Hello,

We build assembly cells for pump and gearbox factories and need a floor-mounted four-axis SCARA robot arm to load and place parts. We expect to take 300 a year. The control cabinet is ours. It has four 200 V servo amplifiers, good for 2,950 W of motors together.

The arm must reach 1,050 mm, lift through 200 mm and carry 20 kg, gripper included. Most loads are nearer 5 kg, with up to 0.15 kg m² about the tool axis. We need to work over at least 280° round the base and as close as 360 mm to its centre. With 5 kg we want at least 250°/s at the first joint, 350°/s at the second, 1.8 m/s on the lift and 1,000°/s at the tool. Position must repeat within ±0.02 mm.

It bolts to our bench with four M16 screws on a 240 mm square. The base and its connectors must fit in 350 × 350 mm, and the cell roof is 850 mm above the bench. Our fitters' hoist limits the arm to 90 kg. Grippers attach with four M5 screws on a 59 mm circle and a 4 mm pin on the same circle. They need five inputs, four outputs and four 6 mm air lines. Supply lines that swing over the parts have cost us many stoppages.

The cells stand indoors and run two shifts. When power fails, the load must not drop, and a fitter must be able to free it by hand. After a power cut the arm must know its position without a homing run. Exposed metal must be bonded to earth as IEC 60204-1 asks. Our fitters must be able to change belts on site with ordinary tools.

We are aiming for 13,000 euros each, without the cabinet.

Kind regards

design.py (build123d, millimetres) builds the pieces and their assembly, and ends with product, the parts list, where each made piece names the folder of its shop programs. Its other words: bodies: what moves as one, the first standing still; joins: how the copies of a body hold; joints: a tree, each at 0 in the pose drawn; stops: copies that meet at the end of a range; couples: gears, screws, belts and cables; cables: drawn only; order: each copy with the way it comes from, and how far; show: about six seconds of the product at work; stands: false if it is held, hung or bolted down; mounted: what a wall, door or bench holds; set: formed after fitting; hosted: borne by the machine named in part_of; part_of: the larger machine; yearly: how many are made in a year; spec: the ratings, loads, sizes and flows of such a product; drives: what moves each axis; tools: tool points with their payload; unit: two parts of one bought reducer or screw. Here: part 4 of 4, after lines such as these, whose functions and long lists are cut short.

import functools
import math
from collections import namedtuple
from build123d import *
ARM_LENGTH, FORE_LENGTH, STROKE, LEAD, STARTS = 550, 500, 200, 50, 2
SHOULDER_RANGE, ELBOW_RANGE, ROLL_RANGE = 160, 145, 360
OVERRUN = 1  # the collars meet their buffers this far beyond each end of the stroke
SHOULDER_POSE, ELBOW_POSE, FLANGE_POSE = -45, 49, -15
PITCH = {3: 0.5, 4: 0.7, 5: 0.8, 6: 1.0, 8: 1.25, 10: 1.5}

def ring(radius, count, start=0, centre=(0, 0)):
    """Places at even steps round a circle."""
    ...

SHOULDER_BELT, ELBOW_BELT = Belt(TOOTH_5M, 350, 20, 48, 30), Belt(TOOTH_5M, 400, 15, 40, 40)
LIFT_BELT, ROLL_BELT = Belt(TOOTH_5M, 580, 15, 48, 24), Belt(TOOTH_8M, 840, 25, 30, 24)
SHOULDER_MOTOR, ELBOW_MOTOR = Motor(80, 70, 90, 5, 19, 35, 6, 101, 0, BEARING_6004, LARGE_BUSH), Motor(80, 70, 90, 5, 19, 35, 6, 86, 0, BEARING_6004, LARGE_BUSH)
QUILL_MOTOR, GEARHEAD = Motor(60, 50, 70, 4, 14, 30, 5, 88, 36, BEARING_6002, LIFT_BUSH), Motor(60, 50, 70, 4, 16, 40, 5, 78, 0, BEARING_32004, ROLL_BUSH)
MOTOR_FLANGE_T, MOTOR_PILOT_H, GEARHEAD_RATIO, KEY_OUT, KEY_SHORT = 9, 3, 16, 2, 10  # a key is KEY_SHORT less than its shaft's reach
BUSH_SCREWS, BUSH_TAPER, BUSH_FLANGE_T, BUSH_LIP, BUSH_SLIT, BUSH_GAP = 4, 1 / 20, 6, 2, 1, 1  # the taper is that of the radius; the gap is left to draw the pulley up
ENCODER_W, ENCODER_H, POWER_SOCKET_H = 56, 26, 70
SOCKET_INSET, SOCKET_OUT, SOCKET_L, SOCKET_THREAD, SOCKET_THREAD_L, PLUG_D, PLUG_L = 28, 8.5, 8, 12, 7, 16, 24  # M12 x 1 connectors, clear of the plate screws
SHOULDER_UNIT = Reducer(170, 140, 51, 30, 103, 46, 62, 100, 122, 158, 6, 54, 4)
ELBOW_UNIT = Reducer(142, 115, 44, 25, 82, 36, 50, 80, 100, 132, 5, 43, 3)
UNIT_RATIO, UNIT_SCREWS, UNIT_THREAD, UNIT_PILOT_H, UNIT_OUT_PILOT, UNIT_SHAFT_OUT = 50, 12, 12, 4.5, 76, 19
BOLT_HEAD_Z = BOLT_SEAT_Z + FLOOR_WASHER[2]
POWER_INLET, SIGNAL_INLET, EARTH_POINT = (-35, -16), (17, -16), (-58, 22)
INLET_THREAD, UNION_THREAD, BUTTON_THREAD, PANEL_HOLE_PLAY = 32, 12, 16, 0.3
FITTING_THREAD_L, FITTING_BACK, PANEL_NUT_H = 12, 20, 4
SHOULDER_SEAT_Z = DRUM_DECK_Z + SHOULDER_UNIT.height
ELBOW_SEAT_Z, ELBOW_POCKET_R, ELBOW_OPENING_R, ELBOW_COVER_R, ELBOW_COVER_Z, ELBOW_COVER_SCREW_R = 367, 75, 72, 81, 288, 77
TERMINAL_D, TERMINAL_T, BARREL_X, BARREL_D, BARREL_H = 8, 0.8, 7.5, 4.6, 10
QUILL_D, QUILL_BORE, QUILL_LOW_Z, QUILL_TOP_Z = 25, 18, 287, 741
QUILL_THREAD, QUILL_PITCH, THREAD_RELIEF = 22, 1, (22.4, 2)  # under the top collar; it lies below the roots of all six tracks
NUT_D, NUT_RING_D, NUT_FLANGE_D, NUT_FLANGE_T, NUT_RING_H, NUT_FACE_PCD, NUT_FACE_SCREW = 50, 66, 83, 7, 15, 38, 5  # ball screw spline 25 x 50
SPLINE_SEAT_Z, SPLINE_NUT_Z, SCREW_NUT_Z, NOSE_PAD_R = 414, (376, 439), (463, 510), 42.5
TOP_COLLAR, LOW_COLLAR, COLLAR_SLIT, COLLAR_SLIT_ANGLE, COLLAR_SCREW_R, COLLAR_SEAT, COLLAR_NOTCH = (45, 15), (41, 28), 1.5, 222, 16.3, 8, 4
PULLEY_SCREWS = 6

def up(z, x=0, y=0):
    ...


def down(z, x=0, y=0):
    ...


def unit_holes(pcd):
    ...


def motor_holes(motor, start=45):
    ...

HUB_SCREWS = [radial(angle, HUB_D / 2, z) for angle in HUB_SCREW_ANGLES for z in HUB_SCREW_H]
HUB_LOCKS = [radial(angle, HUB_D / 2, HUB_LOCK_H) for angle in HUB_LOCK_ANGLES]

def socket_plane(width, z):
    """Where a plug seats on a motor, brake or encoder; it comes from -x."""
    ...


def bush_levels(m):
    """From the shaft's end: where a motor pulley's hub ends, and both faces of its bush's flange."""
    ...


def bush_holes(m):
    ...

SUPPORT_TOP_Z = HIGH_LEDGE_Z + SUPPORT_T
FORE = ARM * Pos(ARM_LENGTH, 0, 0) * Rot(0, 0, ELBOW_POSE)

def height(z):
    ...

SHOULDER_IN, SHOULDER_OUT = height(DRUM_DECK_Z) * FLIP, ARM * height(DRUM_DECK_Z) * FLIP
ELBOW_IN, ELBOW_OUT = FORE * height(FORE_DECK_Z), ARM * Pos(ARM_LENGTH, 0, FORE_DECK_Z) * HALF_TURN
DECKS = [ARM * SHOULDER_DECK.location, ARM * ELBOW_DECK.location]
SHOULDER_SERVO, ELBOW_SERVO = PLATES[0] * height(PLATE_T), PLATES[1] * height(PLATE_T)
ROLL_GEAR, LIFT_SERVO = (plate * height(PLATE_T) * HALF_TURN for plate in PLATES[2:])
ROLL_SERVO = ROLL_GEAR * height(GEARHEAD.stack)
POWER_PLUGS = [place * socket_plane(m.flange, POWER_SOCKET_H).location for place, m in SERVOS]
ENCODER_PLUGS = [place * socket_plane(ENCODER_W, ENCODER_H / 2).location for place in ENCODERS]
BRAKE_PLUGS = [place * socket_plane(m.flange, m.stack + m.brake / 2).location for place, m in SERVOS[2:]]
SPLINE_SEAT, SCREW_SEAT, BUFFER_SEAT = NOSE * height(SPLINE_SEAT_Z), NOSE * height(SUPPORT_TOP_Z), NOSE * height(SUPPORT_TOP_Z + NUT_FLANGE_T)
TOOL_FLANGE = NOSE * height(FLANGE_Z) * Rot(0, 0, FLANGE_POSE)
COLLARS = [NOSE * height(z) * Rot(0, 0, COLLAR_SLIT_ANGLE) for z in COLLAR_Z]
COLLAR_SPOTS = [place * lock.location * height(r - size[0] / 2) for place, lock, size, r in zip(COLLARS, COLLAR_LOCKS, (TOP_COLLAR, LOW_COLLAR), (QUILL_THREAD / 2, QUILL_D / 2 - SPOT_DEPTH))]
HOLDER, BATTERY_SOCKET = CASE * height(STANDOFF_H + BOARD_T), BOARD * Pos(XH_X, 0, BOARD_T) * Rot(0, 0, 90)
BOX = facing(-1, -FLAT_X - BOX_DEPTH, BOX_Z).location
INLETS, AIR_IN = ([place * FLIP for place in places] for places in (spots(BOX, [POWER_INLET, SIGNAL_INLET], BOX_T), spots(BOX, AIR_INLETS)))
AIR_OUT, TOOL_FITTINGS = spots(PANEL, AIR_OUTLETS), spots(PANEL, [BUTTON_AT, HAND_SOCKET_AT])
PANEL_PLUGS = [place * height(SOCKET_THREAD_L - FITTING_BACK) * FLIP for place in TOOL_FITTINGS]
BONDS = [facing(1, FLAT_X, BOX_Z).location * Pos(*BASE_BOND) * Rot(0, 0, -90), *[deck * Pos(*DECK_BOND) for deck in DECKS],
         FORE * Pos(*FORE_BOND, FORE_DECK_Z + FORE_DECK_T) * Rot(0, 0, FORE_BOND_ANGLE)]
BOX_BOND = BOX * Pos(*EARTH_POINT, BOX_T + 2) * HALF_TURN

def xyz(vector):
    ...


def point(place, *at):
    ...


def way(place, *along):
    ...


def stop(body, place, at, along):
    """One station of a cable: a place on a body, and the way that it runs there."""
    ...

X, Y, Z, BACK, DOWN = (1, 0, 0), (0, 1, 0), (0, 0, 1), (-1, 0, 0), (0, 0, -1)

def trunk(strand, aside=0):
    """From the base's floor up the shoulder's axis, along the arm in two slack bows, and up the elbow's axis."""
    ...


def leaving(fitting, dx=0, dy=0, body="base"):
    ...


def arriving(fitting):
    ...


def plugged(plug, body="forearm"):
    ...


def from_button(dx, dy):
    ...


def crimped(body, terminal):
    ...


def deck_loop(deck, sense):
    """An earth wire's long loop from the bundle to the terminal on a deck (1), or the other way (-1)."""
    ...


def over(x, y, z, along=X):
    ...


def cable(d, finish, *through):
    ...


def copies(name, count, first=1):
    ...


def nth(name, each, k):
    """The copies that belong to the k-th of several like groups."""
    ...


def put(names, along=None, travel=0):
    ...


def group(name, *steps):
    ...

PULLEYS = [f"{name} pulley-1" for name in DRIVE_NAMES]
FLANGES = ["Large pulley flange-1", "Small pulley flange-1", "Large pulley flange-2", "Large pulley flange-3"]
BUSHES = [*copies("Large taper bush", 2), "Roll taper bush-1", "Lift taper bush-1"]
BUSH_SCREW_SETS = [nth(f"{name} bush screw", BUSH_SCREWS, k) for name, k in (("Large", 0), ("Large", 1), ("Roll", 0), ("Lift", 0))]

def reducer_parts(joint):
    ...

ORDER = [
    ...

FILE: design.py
    group("hood", put("Hood-1"), put("Rim strip-1", DOWN, 20)),
    put("@hood", Z, 290), put(copies("Hood screw", 2), Z, 30),
    put("Top collar-1", Z, 20), put("Collar screw-1", way(COLLARS[0], 0, -1, 0), 25), put("Collar set screw-1", way(COLLAR_SPOTS[0], *Z), 15),
]


# ---- Pieces

GREY, BLACK, BRIGHT = "#9ea29d paint", "black paint", "polished stainless steel"


def made(names, material, finish):
    return {name: {"folder": name.lower().replace(" ", "_"), "material": material, "finish": finish} for name in names}


def standard(name, *pieces, finish="zinc steel"):
    return {piece: {"bought": name, "finish": finish} for piece in pieces}


def bought(name, finish, grams, material="steel", threads=()):
    return {"bought": name, "finish": finish, "material": material, "grams": grams} | ({"threads": list(threads)} if threads else {})


def threads(plane, places, size, depth, pitch=None, male=False):
    return [{"male": male, "d": size, "pitch": pitch or PITCH[size], "from": point(plane.location, x, y, 0), "to": point(plane.location, x, y, -depth)} for x, y in places]


def socket_thread(width, z):
    return threads(socket_plane(width, z).offset(SOCKET_THREAD_L), [(0, 0)], SOCKET_THREAD, SOCKET_THREAD_L, 1, True)


def reducer(joint, u, name, grams):
    taps = [threads(up(0), unit_holes(u.inner_pcd), u.screw, UNIT_THREAD), (), threads(up(UNIT_SHAFT_OUT), ring(u.shaft_pcd / 2, PULLEY_SCREWS), u.shaft_screw, UNIT_THREAD),
            threads(down(-u.height), unit_holes(u.outer_pcd), u.screw, UNIT_THREAD), (), (), ()]
    looks = [("blackened steel", "steel"), *[("steel", "steel")] * 3, ("black rubber", "rubber NBR"), *[("polished steel", "steel")] * 2]
    return {part[:-2]: bought(name, finish, g, material, tap) for part, (finish, material), g, tap in zip(reducer_parts(joint), looks, grams, taps)}


def servo(joint, m, name, stator, rotor, bearing):
    return {f"{joint} stator": bought(name, BLACK, stator, "aluminium", socket_thread(m.flange, POWER_SOCKET_H)), f"{joint} rotor": bought(name, "steel", rotor),
            f"{joint} rotor bearing": bought(name, "polished steel", bearing), f"{joint} encoder": bought(name, "#b3261e plastic", 120, "aluminium", socket_thread(ENCODER_W, ENCODER_H / 2))}


def motor_pulley(belt, m, material, grams):
    return bought(f"flanged timing pulley {belt.tooth.name}, {belt.driver} teeth, for {belt.width} mm belt, bored for taper bush {m.shaft}", material, grams, material)


def taper_bush(m, torque, grams):
    return bought(f"slit taper clamping bush, keyed bore {m.shaft}, {torque} N m", "blackened steel", grams, threads=threads(up(bush_levels(m)[2]), bush_holes(m), m.bush.screw, BUSH_FLANGE_T))


def timing_belt(belt, kind=""):
    return bought(f"{kind}timing belt {belt.length}-{belt.tooth.name}-{belt.width}", "black rubber", round(belt.length * belt.width * belt.tooth.pitch * 0.0008), "rubber CR")


def fitting(name, finish, grams, thread, pitch=1, material="brass", top=0, behind=()):
    return bought(name, finish, grams, material, [*threads(up(top), [(0, 0)], thread, FITTING_THREAD_L, pitch, True), *behind])


def jam_nut(thread, grams, pitch=1):
    return bought(f"panel nut M{thread} x {pitch}", "nickel", grams, "brass", threads(up(PANEL_NUT_H), [(0, 0)], thread, PANEL_NUT_H, pitch))


def hinge(name, on, place, limits=None):
    return {"name": name, "type": "hinge", "on": on, "moves": {"shoulder": "arm", "elbow": "forearm", "roll": "spline nut"}.get(name, name), "at": xyz(place.position), "axis": list(Z)} | ({"range": limits} if limits else {})


QUILL_SERVO = "AC servo motor 200 V 600 W, 1.91 N m, 6000 rpm, with 24 V 2.4 N m brake and absolute encoder"
ROLL_GEARHEAD = "low-backlash planetary gearbox 60, two stages, 16:1, under 1 arcmin, 44 N m, output on tapered roller bearings for 3200 N radial"
HIGH_TORQUE = "high torque "
BALL_SCREW, BALL_SPLINE = f"ball screw spline {QUILL_D} x {LEAD}, two starts, hollow shaft and rotary ball nut", "rotary ball spline nut 25, preloaded"
PLUG_THREAD = threads(down(0), [(0, 0)], SOCKET_THREAD, SOCKET_THREAD_L, 1)
STEM_THREAD = threads(down(-FITTING_BACK), [(0, 0)], SOCKET_THREAD, SOCKET_THREAD_L, 1, True)
NUT_TAPS = ring(NUT_FACE_PCD / 2, PULLEY_SCREWS)

product = {
    "name": "Four-axis SCARA robot, 1050 mm reach, 20 kg",
    "yearly": 300,
    "pieces": {
        **made(["Base", "Upper drum"], "cast iron", GREY),
        **made(["Inner arm", "Forearm frame"], "aluminium A356", GREY),  # T6: the foundry solution treats, quenches and ages both
        **made(["Hood"], "ABS", "#eef0ed plastic"),
        **made(["Shoulder lid"], "aluminium 5052-H32", "#969896 paint"),
        **made(["Tool panel"], "aluminium 5052-H32", "#eef0ed paint"),
        **made(["Elbow cover", "Hatch cover", "Floor cover"], "steel DC01", GREY),
        **made(["Harness bracket", "Panel leg", "Large pulley flange", "Small pulley flange"], "steel DC01", "zinc steel"),
        **made(["Battery plate", "Battery case", "Battery lid", "Connector box"], "stainless steel 304", BRIGHT),
        **made(["Battery board"], "FR4", "green plastic"),
        **made(["Stop pad", "Stroke buffer", "Drop buffer"], "rubber NBR", "#c9c48a rubber"),
        **made(["Large motor plate", "Small motor plate", "Nut support"], "aluminium 6061-T6", "aluminium"),
        **{name: piece | {"set": True} for name, piece in made(["Shoulder pulley", "Elbow pulley", "Lift pulley", "Roll pulley"], "aluminium 6061-T6", "aluminium").items()},
        **made(["Tension eccentric"], "free-cutting steel 11SMnPb30", "blackened steel"),
        **made(["Quill housing"], "aluminium 6061-T6", GREY),
        **made(["Guide tube"], "acetal (POM)", "white plastic"),
        **made(["Top collar", "Lower collar"], "stainless steel 303", "stainless steel"),
        **made(["Tool flange", "Buffer seat"], "steel C45", "blackened steel"),
        **reducer("Shoulder", SHOULDER_UNIT, "hollow shaft strain wave reducer 40, 50:1, with crossed roller bearing", (1860, 180, 900, 2120, 10, 250, 40)),
        **reducer("Elbow", ELBOW_UNIT, "hollow shaft strain wave reducer 32, 50:1, with crossed roller bearing", (1070, 90, 500, 1192, 8, 180, 30)),
        **servo("Shoulder", SHOULDER_MOTOR, "AC servo motor 200 V 1000 W, 3.18 N m, with absolute encoder", 1790, 750, 70),
        **servo("Elbow", ELBOW_MOTOR, "AC servo motor 200 V 750 W, 2.39 N m, with absolute encoder", 1420, 620, 70),
        **servo("Quill", QUILL_MOTOR, QUILL_SERVO, 1020, 450, 30),
        "Quill brake": bought(QUILL_SERVO, "dark grey paint", 500, threads=socket_thread(QUILL_MOTOR.flange, QUILL_MOTOR.brake / 2)),
        "Gearhead housing": bought(ROLL_GEARHEAD, "aluminium", 840, threads=threads(up(GEARHEAD.stack), motor_holes(QUILL_MOTOR), QUILL_MOTOR.screw, 12)),
        "Gearhead carrier": bought(ROLL_GEARHEAD, "steel", 500),
        "Gearhead sun": bought(ROLL_GEARHEAD, "steel", 160),
        "Quill shaft": bought(BALL_SCREW, "polished steel", 800, threads=threads(up(QUILL_TOP_Z - QUILL_LOW_Z), [(0, 0)], QUILL_THREAD, TOP_COLLAR[1] - THREAD_RELIEF[1], QUILL_PITCH, True)),
        "Ball nut": bought(BALL_SCREW, "steel", 460, threads=threads(down(SCREW_NUT_Z[0] - SUPPORT_TOP_Z), NUT_TAPS, NUT_FACE_SCREW, UNIT_THREAD)),
        "Ball nut bearing": bought(BALL_SCREW, "steel", 310),
        "Spline nut": bought(BALL_SPLINE, "steel", 600, threads=threads(up(SPLINE_NUT_Z[1] - SPLINE_SEAT_Z), NUT_TAPS, NUT_FACE_SCREW, UNIT_THREAD)),
        "Spline nut bearing": bought(BALL_SPLINE, "steel", 310),
        "Shoulder motor pulley": motor_pulley(SHOULDER_BELT, SHOULDER_MOTOR, "aluminium", 70), "Elbow motor pulley": motor_pulley(ELBOW_BELT, ELBOW_MOTOR, "aluminium", 135),
        "Roll motor pulley": motor_pulley(ROLL_BELT, GEARHEAD, "steel", 470), "Lift motor pulley": motor_pulley(LIFT_BELT, QUILL_MOTOR, "steel", 100),
        "Large taper bush": taper_bush(ELBOW_MOTOR, 50, 85), "Roll taper bush": taper_bush(GEARHEAD, 100, 85), "Lift taper bush": taper_bush(QUILL_MOTOR, 35, 50),
        "Shoulder belt": timing_belt(SHOULDER_BELT, HIGH_TORQUE), "Elbow belt": timing_belt(ELBOW_BELT), "Roll belt": timing_belt(ROLL_BELT, HIGH_TORQUE), "Lift belt": timing_belt(LIFT_BELT, HIGH_TORQUE),
        "Power plug": bought("keyed servo power plug M12, K-coded, 4 pins and earth, 630 V 16 A", "#d9731a plastic", 20, "PA6", PLUG_THREAD),
        "Brake plug": bought("keyed brake plug M12, T-coded, 63 V 12 A", "black plastic", 18, "PA6", PLUG_THREAD),
        "Panel plug": bought("keyed plug M12, A-coded, 12 pins, 30 V 1.5 A", "black plastic", 18, "PA6", PLUG_THREAD),
        "Encoder plug": bought("keyed encoder plug M12, 12 pins", "#2f7d3b plastic", 18, "PA6", PLUG_THREAD),
        "Power connector": fitting("keyed motor power receptacle M32, 24 pins, 250 V 20 A, rear mounting", "nickel", 70, INLET_THREAD, 1.5, "aluminium", FITTING_THREAD_L),
        "Signal connector": fitting("keyed encoder and hand signal receptacle M32, 41 pins, rear mounting", "nickel", 65, INLET_THREAD, 1.5, "aluminium", FITTING_THREAD_L),
        "Hand connector": fitting("keyed hand signal feed-through M16 to M12, 12 pins", "nickel", 18, BUTTON_THREAD, behind=STEM_THREAD),
        "Brake release button": fitting("push button 16 mm, momentary changeover, 24 V 3 A, with M12 socket", "#b3161a plastic", 10, BUTTON_THREAD, material="PC", behind=STEM_THREAD),
        "Air union": fitting("push-in bulkhead union for 6 mm tube, M12 x 1", "nickel", 14, UNION_THREAD),
        "Connector nut": jam_nut(INLET_THREAD, 14, 1.5), "Union nut": jam_nut(UNION_THREAD, 2), "Fitting nut": jam_nut(BUTTON_THREAD, 4),
        "Grommet": bought("slit sleeved cable grommet 25 for a 32 hole in 2 mm sheet", "black rubber", 4, "rubber EPDM"),
        "Cable tie": bought("cable tie 4.8 x 160", "white plastic", 1, "PA6"),
        "Earth terminal": bought("ring terminal M4, right angle, for 1.5 mm2", "nickel", 1, "copper"),
        "Rim strip": bought("rubber edge trim for 2.5 mm sheet, 1.6 m", "#7d838d rubber", 95, "rubber EPDM"),
        "Cell holder": bought("cell holder for 3 AA, board pins", "black plastic", 16, "PP"),
        "Cell": {"bought": "CELL AA"},
        "Battery socket": bought("JST XH header, 2 pins", "white plastic", 0.3, "PA6"),
        "Battery plug": bought("JST XH plug, 2 pins", "white plastic", 0.3, "PA6"),
        "Floor washer": bought("spring washer DIN 7980 M16", "stainless steel", 7),
        "Floor bolt": bought("low head cap screw DIN 7984 M16x45", "stainless steel", 63, threads=threads(up(0), [(0, 0)], 16, BOLT_HEAD_Z, 2, True)) | {"hosted": True},
        # Every screw in a link, a drive or the quill is set with medium thread locker, which has no join of its own here
        **standard("ISO4762 M8x25", "Drum screw"),
        **standard("ISO4762 M6x25", "Shoulder input screw", "Shoulder output screw", finish="blackened steel"),
        **standard("ISO4762 M6x8", "Blanking screw", finish="blackened steel"),
        **standard("ISO4762 M5x25", "Elbow output screw", "Eccentric screw", finish="blackened steel"),
        **standard("ISO4762 M5x20", "Elbow input screw", "Plate screw", "Support screw", finish="blackened steel"),
        **standard("ISO4762 M5x16", "Large motor screw", "Nut pulley screw"),
        **standard("ISO4762 M5x12", "Leg screw"),
        **standard("ISO4762 M4x35", "Spline flange screw", "Roll bush screw", finish="blackened steel"),
        **standard("ISO4762 M4x25", "Ball nut flange screw"),
        **standard("ISO4762 M4x20", "Shoulder pulley screw", finish="blackened steel"),
        **standard("ISO4762 M4x16", "Small motor screw", "Gearhead screw", "Collar screw"),
        **standard("ISO4762 M4x12", "Guide screw"),
        **standard("ISO4762 M4x8", "Earth screw", "Bonding screw", "Leg bracket screw"),
        **standard("ISO4762 M4x6", "Cover bracket screw"),
        **standard("ISO4762 M3x30", "Large bush screw", finish="blackened steel"),
        **standard("ISO4762 M3x25", "Lift bush screw", "Elbow pulley screw", finish="blackened steel"),
        **standard("ISO4762 M3x6", "Board screw"),
        **standard("ISO7380 M5x10", "Hood screw", finish="stainless steel"),
        **standard("ISO7380 M4x10", "Lid screw", "Panel screw", finish="stainless steel"),
        **standard("ISO7380 M4x8", "Cover screw", "Battery plate screw", "Box screw", finish="stainless steel"),
        **standard("ISO7380 M3x6", "Case screw", finish="stainless steel"),
        **standard("ISO4026 M10x10", "Eye plug", finish="stainless steel"),
        **standard("ISO4026 M5x10", "Hub set screw", finish="blackened steel"),
        **standard("ISO4026 M4x10", "Hub lock screw", finish="blackened steel"),
        **standard("ISO4026 M4x8", "Collar set screw", finish="blackened steel"),
        **standard("ISO2338 6x16", "Drum dowel", "Plate dowel", "Support dowel", finish="steel"),
        # The washers come captive on their screws
        **standard("ISO7089 M6", "Shoulder washer"),
        **standard("ISO7089 M5", "Plate washer", "Elbow washer"),
        **standard("ISO4032 M4", "Terminal nut"),
        **standard("CLINCH M5", "Hood nut"),
        **standard("CLINCH M4", "Bracket nut", "Leg nut"),
        # These three go into 304 sheet, and so are of the hardened stainless kind.
        **standard("CLINCH M4", "Earth nut", finish="stainless steel"),
        **standard("CLINCH M3", "Case nut", finish="stainless steel"),
        **standard("STANDOFF M3x8", "Standoff", finish="stainless steel"),
    },
    "bodies": {
        "base": ["Base-1"],
        "shoulder input": ["Shoulder wave generator-1", "Shoulder cam bearing-1", PULLEYS[0], FLANGES[0], *copies("Shoulder pulley screw", PULLEY_SCREWS)],
        "shoulder rotor": ["Shoulder rotor-1", "Shoulder motor pulley-1", BUSHES[0], *BUSH_SCREW_SETS[0]],
        "arm": ["Inner arm-1", "Shoulder flexspline-1", "Shoulder lip seal-1", "Elbow flexspline-1", "Elbow lip seal-1", "Shoulder input bearing-2", "Elbow input bearing-2", "Shoulder lid-1", "Elbow cover-1",
                *copies("Shoulder output screw", UNIT_SCREWS), *copies("Shoulder washer", UNIT_SCREWS), *copies("Elbow output screw", UNIT_SCREWS), *nth("Elbow washer", UNIT_SCREWS, 1),
                *copies("Lid screw", 6), *copies("Cover screw", 10, 7), *copies("Eye plug", 2), *copies("Guide tube", 2), *copies("Guide screw", 6),
                "Hatch cover-1", "Harness bracket-2", "Grommet-2", "Cable tie-2", *nth("Cover bracket screw", 2, 1), *nth("Bracket nut", 2, 1), *copies("Earth terminal", 2, 2), *copies("Bonding screw", 2, 2)],
        "forearm": ["Forearm frame-1", "Elbow circular spline-1", "Elbow crossed rollers-1", "Elbow input bearing-1", *copies("Elbow input screw", UNIT_SCREWS), *nth("Elbow washer", UNIT_SCREWS, 0),
                    "Blanking screw-1", *copies("Stop pad", 2, 3), "Large motor plate-2", *copies("Small motor plate", 2),
                    *[copy for name in ("Plate dowel", "Tension eccentric", "Eccentric screw", "Plate washer", "Plate screw") for copy in copies(name, 6, 3)],
                    "Elbow stator-1", "Elbow encoder-1", *copies("Elbow rotor bearing", 2), *copies("Quill stator", 2), *copies("Quill rotor bearing", 4), *copies("Quill brake", 2), *copies("Quill encoder", 2), "Gearhead housing-1",
                    *copies("Power plug", 3, 2), *copies("Brake plug", 2), *copies("Encoder plug", 3, 2), *nth("Large motor screw", 4, 1), *copies("Small motor screw", 8), *copies("Gearhead screw", 4),
                    "Elbow belt-1", "Roll belt-1", "Lift belt-1", "Quill housing-1", "Nut support-1", *copies("Support dowel", 2), *copies("Support screw", 4),
                    "Spline nut bearing-1", "Ball nut bearing-1", *copies("Spline flange screw", 6), *copies("Ball nut flange screw", 6), "Buffer seat-1", "Drop buffer-1",
                    *copies("Panel leg", 2), *copies("Leg screw", 4), *copies("Leg nut", 4), "Harness bracket-3", "Grommet-3", "Cable tie-3", *copies("Leg bracket screw", 2), *nth("Bracket nut", 2, 2),
                    "Tool panel-1", *copies("Panel screw", 4), *copies("Hood nut", 2), "Brake release button-1", "Hand connector-1", *copies("Fitting nut", 2), *copies("Panel plug", 2),
                    *copies("Air union", 4, 5), *copies("Union nut", 4, 5), "Hood-1", "Rim strip-1", *copies("Hood screw", 2), "Earth terminal-4", "Bonding screw-4"],
        "elbow input": ["Elbow wave generator-1", "Elbow cam bearing-1", PULLEYS[1], FLANGES[1], *copies("Elbow pulley screw", PULLEY_SCREWS)],
        "elbow rotor": ["Elbow rotor-1", "Elbow motor pulley-1", BUSHES[1], *BUSH_SCREW_SETS[1]],
        "spline nut": ["Spline nut-1", PULLEYS[2], FLANGES[2], "Stroke buffer-1", *nth("Nut pulley screw", PULLEY_SCREWS, 0)],
        "roll gear": ["Gearhead carrier-1", "Roll motor pulley-1", BUSHES[2], *BUSH_SCREW_SETS[2]],
        "roll rotor": ["Quill rotor-1", "Gearhead sun-1"],
        "ball nut": ["Ball nut-1", PULLEYS[3], FLANGES[3], *nth("Nut pulley screw", PULLEY_SCREWS, 1)],
        "lift rotor": ["Quill rotor-2", "Lift motor pulley-1", BUSHES[3], *BUSH_SCREW_SETS[3]],
        "quill": ["Quill shaft-1", "Top collar-1", "Lower collar-1", *copies("Collar screw", 2), *copies("Collar set screw", 2), "Tool flange-1",
                  *copies("Hub set screw", len(HUB_SCREWS)), *copies("Hub lock screw", len(HUB_LOCKS))],
    },
    "joins": [
        *[[pin, "Base-1", "press"] for pin in copies("Drum dowel", 2)],
        *[[pin, "Upper drum-1", "press"] for pin in copies("Plate dowel", 2)],
        *[[pin, "Forearm frame-1", "press"] for pin in copies("Plate dowel", 6, 3) + copies("Support dowel", 2)],
        *[[pad, link, "glue"] for pad, link in zip(copies("Stop pad", 4), ["Upper drum-1"] * 2 + ["Forearm frame-1"] * 2)],
        ["Stroke buffer-1", "Spline nut-1", "glue"], ["Drop buffer-1", "Buffer seat-1", "glue"],
        *[[pulley, flange, "stake"] for pulley, flange in zip(PULLEYS, FLANGES)],
        *[[bush, shaft, "clamp"] for bush, shaft in zip(BUSHES, ("Shoulder rotor-1", "Elbow rotor-1", "Gearhead carrier-1", "Quill rotor-2"))],
        ["Top collar-1", "Quill shaft-1", "clamp"], ["Lower collar-1", "Quill shaft-1", "clamp"], ["Rim strip-1", "Hood-1", "clamp"],
        *[[grommet, bracket, "snap"] for grommet, bracket in zip(copies("Grommet", 3), copies("Harness bracket", 3))],
        *[[tie, grommet, "tie"] for tie, grommet in zip(copies("Cable tie", 3), copies("Grommet", 3))],
        ["Battery case-1", "Battery plate-1", "weld"],  # spot welds
        ["Cell holder-1", "Battery board-1", "solder"], ["Battery socket-1", "Battery board-1", "solder"],
        ["Battery plug-1", "Battery socket-1", "press"],  # a friction lock that a hand pulls off
        *[[cell, "Cell holder-1", "snap"] for cell in copies("Cell", 3)],  # the holder's contact springs, which press on each cell's ends, are left off
        # Self-clinching nuts and standoffs: the sheet flows into a groove under their knurl
        *[[nut, "Battery case-1", "press"] for nut in copies("Standoff", 4) + copies("Case nut", 2)],
        *[[nut, sheet, "press"] for nut, sheet in zip(copies("Bracket nut", 6) + copies("Leg nut", 4), ["Floor cover-1"] * 2 + ["Hatch cover-1"] * 2 + ["Panel leg-1"] * 4 + ["Panel leg-2"] * 2)],
        *[[nut, "Tool panel-1", "press"] for nut in copies("Hood nut", 2)], ["Earth nut-1", "Connector box-1", "press"],
    ],
    "joints": [
        hinge("shoulder", "base", height(SHOULDER_SEAT_Z), [-SHOULDER_RANGE - SHOULDER_POSE, SHOULDER_RANGE - SHOULDER_POSE]),
        hinge("elbow", "arm", FORE * height(ELBOW_SEAT_Z), [-ELBOW_RANGE - ELBOW_POSE, ELBOW_RANGE - ELBOW_POSE]),
        hinge("roll", "forearm", SPLINE_SEAT, [-ROLL_RANGE, ROLL_RANGE]),
        {"name": "lift", "type": "slide", "on": "spline nut", "moves": "quill", "at": xyz(SPLINE_SEAT.position), "axis": list(Z), "range": [-STROKE - OVERRUN, OVERRUN]},
        hinge("shoulder input", "base", SHOULDER_IN), hinge("shoulder rotor", "base", SHOULDER_SERVO),
        hinge("elbow input", "forearm", ELBOW_IN), hinge("elbow rotor", "forearm", ELBOW_SERVO),
        hinge("roll gear", "forearm", ROLL_GEAR), hinge("roll rotor", "forearm", ROLL_SERVO),
        hinge("ball nut", "forearm", SCREW_SEAT), hinge("lift rotor", "forearm", LIFT_SERVO),
    ],
    "stops": [{"joint": "lift", "at": OVERRUN, "between": ["Lower collar-1", "Stroke buffer-1"]}, {"joint": "lift", "at": -STROKE - OVERRUN, "between": ["Top collar-1", "Drop buffer-1"]}],
    "couples": [
        {"follows": "shoulder input", "drive": "shoulder", "ratio": -UNIT_RATIO, "between": ["Shoulder wave generator-1", "Shoulder flexspline-1"], "unit": True},
        {"follows": "shoulder rotor", "drive": "shoulder input", "between": ["Shoulder motor pulley-1", "Shoulder pulley-1"], "belt": "Shoulder belt-1"},
        {"follows": "elbow input", "drive": "elbow", "ratio": UNIT_RATIO, "between": ["Elbow wave generator-1", "Elbow flexspline-1"], "unit": True},
        {"follows": "elbow rotor", "drive": "elbow input", "between": ["Elbow motor pulley-1", "Elbow pulley-1"], "belt": "Elbow belt-1"},
        {"follows": "roll gear", "drive": "roll", "between": ["Roll motor pulley-1", "Roll pulley-1"], "belt": "Roll belt-1"},
        {"follows": "roll rotor", "drive": "roll gear", "ratio": GEARHEAD_RATIO, "between": ["Gearhead sun-1", "Gearhead carrier-1"], "unit": True},
        # The ball nut also turns one for one with the roll axis, which keeps the quill's height; a couple has one driver only
        {"follows": "ball nut", "drive": "lift", "ratio": -360 / LEAD, "between": ["Ball nut-1", "Quill shaft-1"], "unit": True},
        {"follows": "lift rotor", "drive": "ball nut", "between": ["Lift motor pulley-1", "Lift pulley-1"], "belt": "Lift belt-1"},
    ],
    # Motor torque x ratio x efficiency (0.75 for a strain wave unit with its belt, 0.9 for any other stage), held to what reducer and belt bear.
    # Shoulder: 50 x 48 / 30 = 80 to 1. Its belt pulls 125 N rated and 363 N at the peak, and may pull 560 N. The elbow's pulls 209 N at the peak, and may pull 270 N.
    # Lift: 48 / 24 = 2 to 1 on a lead of 50. At full speed the nut turns 2460 rpm, 2660 with the roll (d x n = 66,500 of 70,000), and the motor 5320 of 6000.
    #   Its belt pulls 210 N at the peak, and may pull 420 N; the quill with 20 kg asks 0.85 N m of the 2.4 N m brake.
    # Roll: 16 x 30 / 24 = 20 to 1. Its belt pulls 785 N rated, 1180 N at the peak and 1260 N when the brake closes, and may pull 1650 N; the gearhead then gives 38 N m.
    #   Its bush holds 100 N m by friction, so the only play is the gearhead's: 0.013 degrees at the tool.
    # The hard stops bear the drives' peak torque and an overrun at teaching speed, about 1 J; the elbow's lug takes 28 J, a third of full speed with 20 kg. From full speed the motors stop the arm.
    "drives": [
        {"joint": "shoulder", "by": ["Shoulder stator-1", "Shoulder rotor-1"], "rated": 178, "peak": 520, "speed": 300, "brake": False},
        {"joint": "elbow", "by": ["Elbow stator-1", "Elbow rotor-1"], "rated": 89, "peak": 250, "speed": 420, "brake": False},
        {"joint": "lift", "by": ["Quill stator-2", "Quill rotor-2"], "rated": 430, "peak": 900, "speed": 2050, "brake": True, "with": "roll"},
        {"joint": "roll", "by": ["Quill stator-1", "Quill rotor-1"], "rated": 30, "peak": 45, "speed": 1200, "brake": True},
    ],
    "tools": [{"on": "Tool flange-1", "at": xyz(TOOL_FLANGE.position), "payload_kg": 20}],
    # Supply rails; breaker, fuses, amplifiers, brake outputs and the two-channel stop circuit are in the controller (4.4 kVA). Its stop brakes all four axes on their motors, then cuts the drives
    #   and lets the brakes close; with no power, its relays short the motors' windings, so that shoulder and elbow don't coast.
    #   200 V three-phase from amplifiers 1 and 2, Power connector: shoulder 5.7 A (15.5 at its peak torque), 4 x 1.25 mm2; elbow 4.1 A (11.4), 4 x 0.75 mm2; to Power plugs 1 and 2.
    #   200 V three-phase from amplifiers 3 and 4, Power connector: roll 3.8 A (5.5) and lift 3.8 A (7.9), 4 x 0.5 mm2; to Power plugs 3 and 4.
    #   24 V 0.8 A switched brake output, 24 V 1 A standing supply that the stop leaves on, and their return, Power connector: 3 x 0.25 mm2 to Panel plug 1, on the Brake release button.
    #     Its changeover contact passes the brake output at rest and the standing supply while pressed; two leads of 2 x 0.25 mm2 go on from that plug to Brake plugs 1 and 2.
    #   5 V 0.5 A and serial data from the four encoder inputs, Signal connector: one shielded lead to each of Encoder plugs 1 to 4.
    #   4.5 V 0.4 mA from three cells on the Battery board, behind its fuse: by the Battery plug to the Signal connector, where it joins the encoder leads' backup cores.
    #   24 V 1 A hand supply with five inputs and four outputs, Signal connector: to Panel plug 2, on the Hand connector. Four 6 mm air tubes run from union to union.
    #   Protective earth, Power connector: 1.5 mm2 to the Earth terminals of box, base and inner arm, and from there to the forearm's; to each motor's frame in its lead.
    # All leads that cross a joint are robot cable for 360 degrees of twist a metre. The harness is finished on the bench: two receptacles at one end, plugs and ring terminals at the others.
    "cables": [
        cable(7, "orange plastic", leaving(INLETS[0], 0, -7), stop("base", Location(), (78, 28, 100), BACK), plugged(POWER_PLUGS[0], "base")),
        cable(5, "green plastic", leaving(INLETS[1], -8, 0), stop("base", Location(), (66, 24, 76), BACK), plugged(ENCODER_PLUGS[0], "base")),
        cable(6, "orange plastic", leaving(INLETS[0], 7, 0), *trunk(6), over(26, 16, 636), over(54, 36, 600, DOWN), plugged(POWER_PLUGS[1])),
        cable(5, "green plastic", leaving(INLETS[1], 8, 0), *trunk(9), over(22, 24, 640), over(50, 26, 606, DOWN), plugged(ENCODER_PLUGS[1])),
        cable(6, "orange plastic", leaving(INLETS[0], -7, 0), *trunk(3), over(34, 8, 638), plugged(POWER_PLUGS[2])),
        cable(5, "green plastic", leaving(INLETS[1], 4, 7), *trunk(4), over(36, 30, 660), over(110, 42, 668), plugged(ENCODER_PLUGS[2])),
        cable(6, "orange plastic", leaving(INLETS[0], 0, 7), *trunk(0), over(34, 20, 646), over(140, 54, 600), over(215, 54, 572), plugged(POWER_PLUGS[3])),
        cable(5, "green plastic", leaving(INLETS[1], -4, 7), *trunk(1), over(40, 28, 652), over(140, 55, 636), over(215, 52, 634), plugged(ENCODER_PLUGS[3])),
        cable(6, "grey plastic", leaving(INLETS[1], 4, -7), *trunk(8), over(50, -14, 638), plugged(PANEL_PLUGS[1])),
        cable(3, "black plastic", leaving(INLETS[0]), *trunk(7, -1), plugged(PANEL_PLUGS[0])),
        cable(3, "black plastic", from_button(2, 1.5), over(52, 0, 652), plugged(BRAKE_PLUGS[0])),
        cable(3, "black plastic", from_button(2, -1.5), over(52, 8, 648), over(145, 58, 618), over(215, 54, 602), plugged(BRAKE_PLUGS[1])),
        *[cable(6, "blue plastic", leaving(inlet), *trunk(strand), arriving(outlet)) for inlet, strand, outlet in zip(AIR_IN, (5, 10, 2, 11), AIR_OUT)],
        cable(3, "red plastic", leaving(INLETS[1], -4, -7), stop("base", Location(), (0, -30, 85), BACK), stop("base", BATTERY_SOCKET, (0, 0, 9.8), DOWN)),
        cable(3, "yellow plastic", leaving(INLETS[0], -8, -8), stop("base", BOX, (EARTH_POINT[0] + 4, EARTH_POINT[1] - 16, 36), (-0.6, 0.8, 0)), crimped("base", BOX_BOND)),
        cable(3, "yellow plastic", leaving(INLETS[0], -8, 8), stop("base", Location(), (108, 60, 44), Y), stop("base", Location(), (118, 72, 52), (0.6, 0, 0.8)), crimped("base", BONDS[0])),
        cable(3, "yellow plastic", leaving(INLETS[0], 8, -8), *trunk(7, 1)[:5], *deck_loop(DECKS[0], 1)),
        cable(3, "yellow plastic", *deck_loop(DECKS[1], -1), *trunk(7, 1)[9:], over(-28, 14, 636, (-0.8, 0.6, 0)), stop("forearm", BONDS[3], (BARREL_X, 0, 180), DOWN), crimped("forearm", BONDS[3])),
    ],
    "order": ORDER,
    "show": [
        {"move": {"shoulder": 25, "elbow": 30, "roll": -55}, "seconds": 0.8}, {"move": {"lift": -190}, "seconds": 0.5}, {"move": {"lift": 0}, "seconds": 0.5},
        {"move": {"shoulder": 110, "elbow": -120, "roll": 190}, "seconds": 1.6}, {"move": {"lift": -190}, "seconds": 0.5}, {"move": {"lift": 0}, "seconds": 0.5},
        {"move": {"shoulder": 0, "elbow": 0, "roll": 0}, "seconds": 1.6},
    ],
    "stands": False,
    "mounted": ["Base-1"],
    "part_of": "assembly cell, whose bench takes the four floor bolts",
    "spec": {"grams": 80000, "volts": 200, "watts": 2950, "loads": [{"on": "Tool flange-1", "newtons": 200, "way": list(DOWN)}]},
}
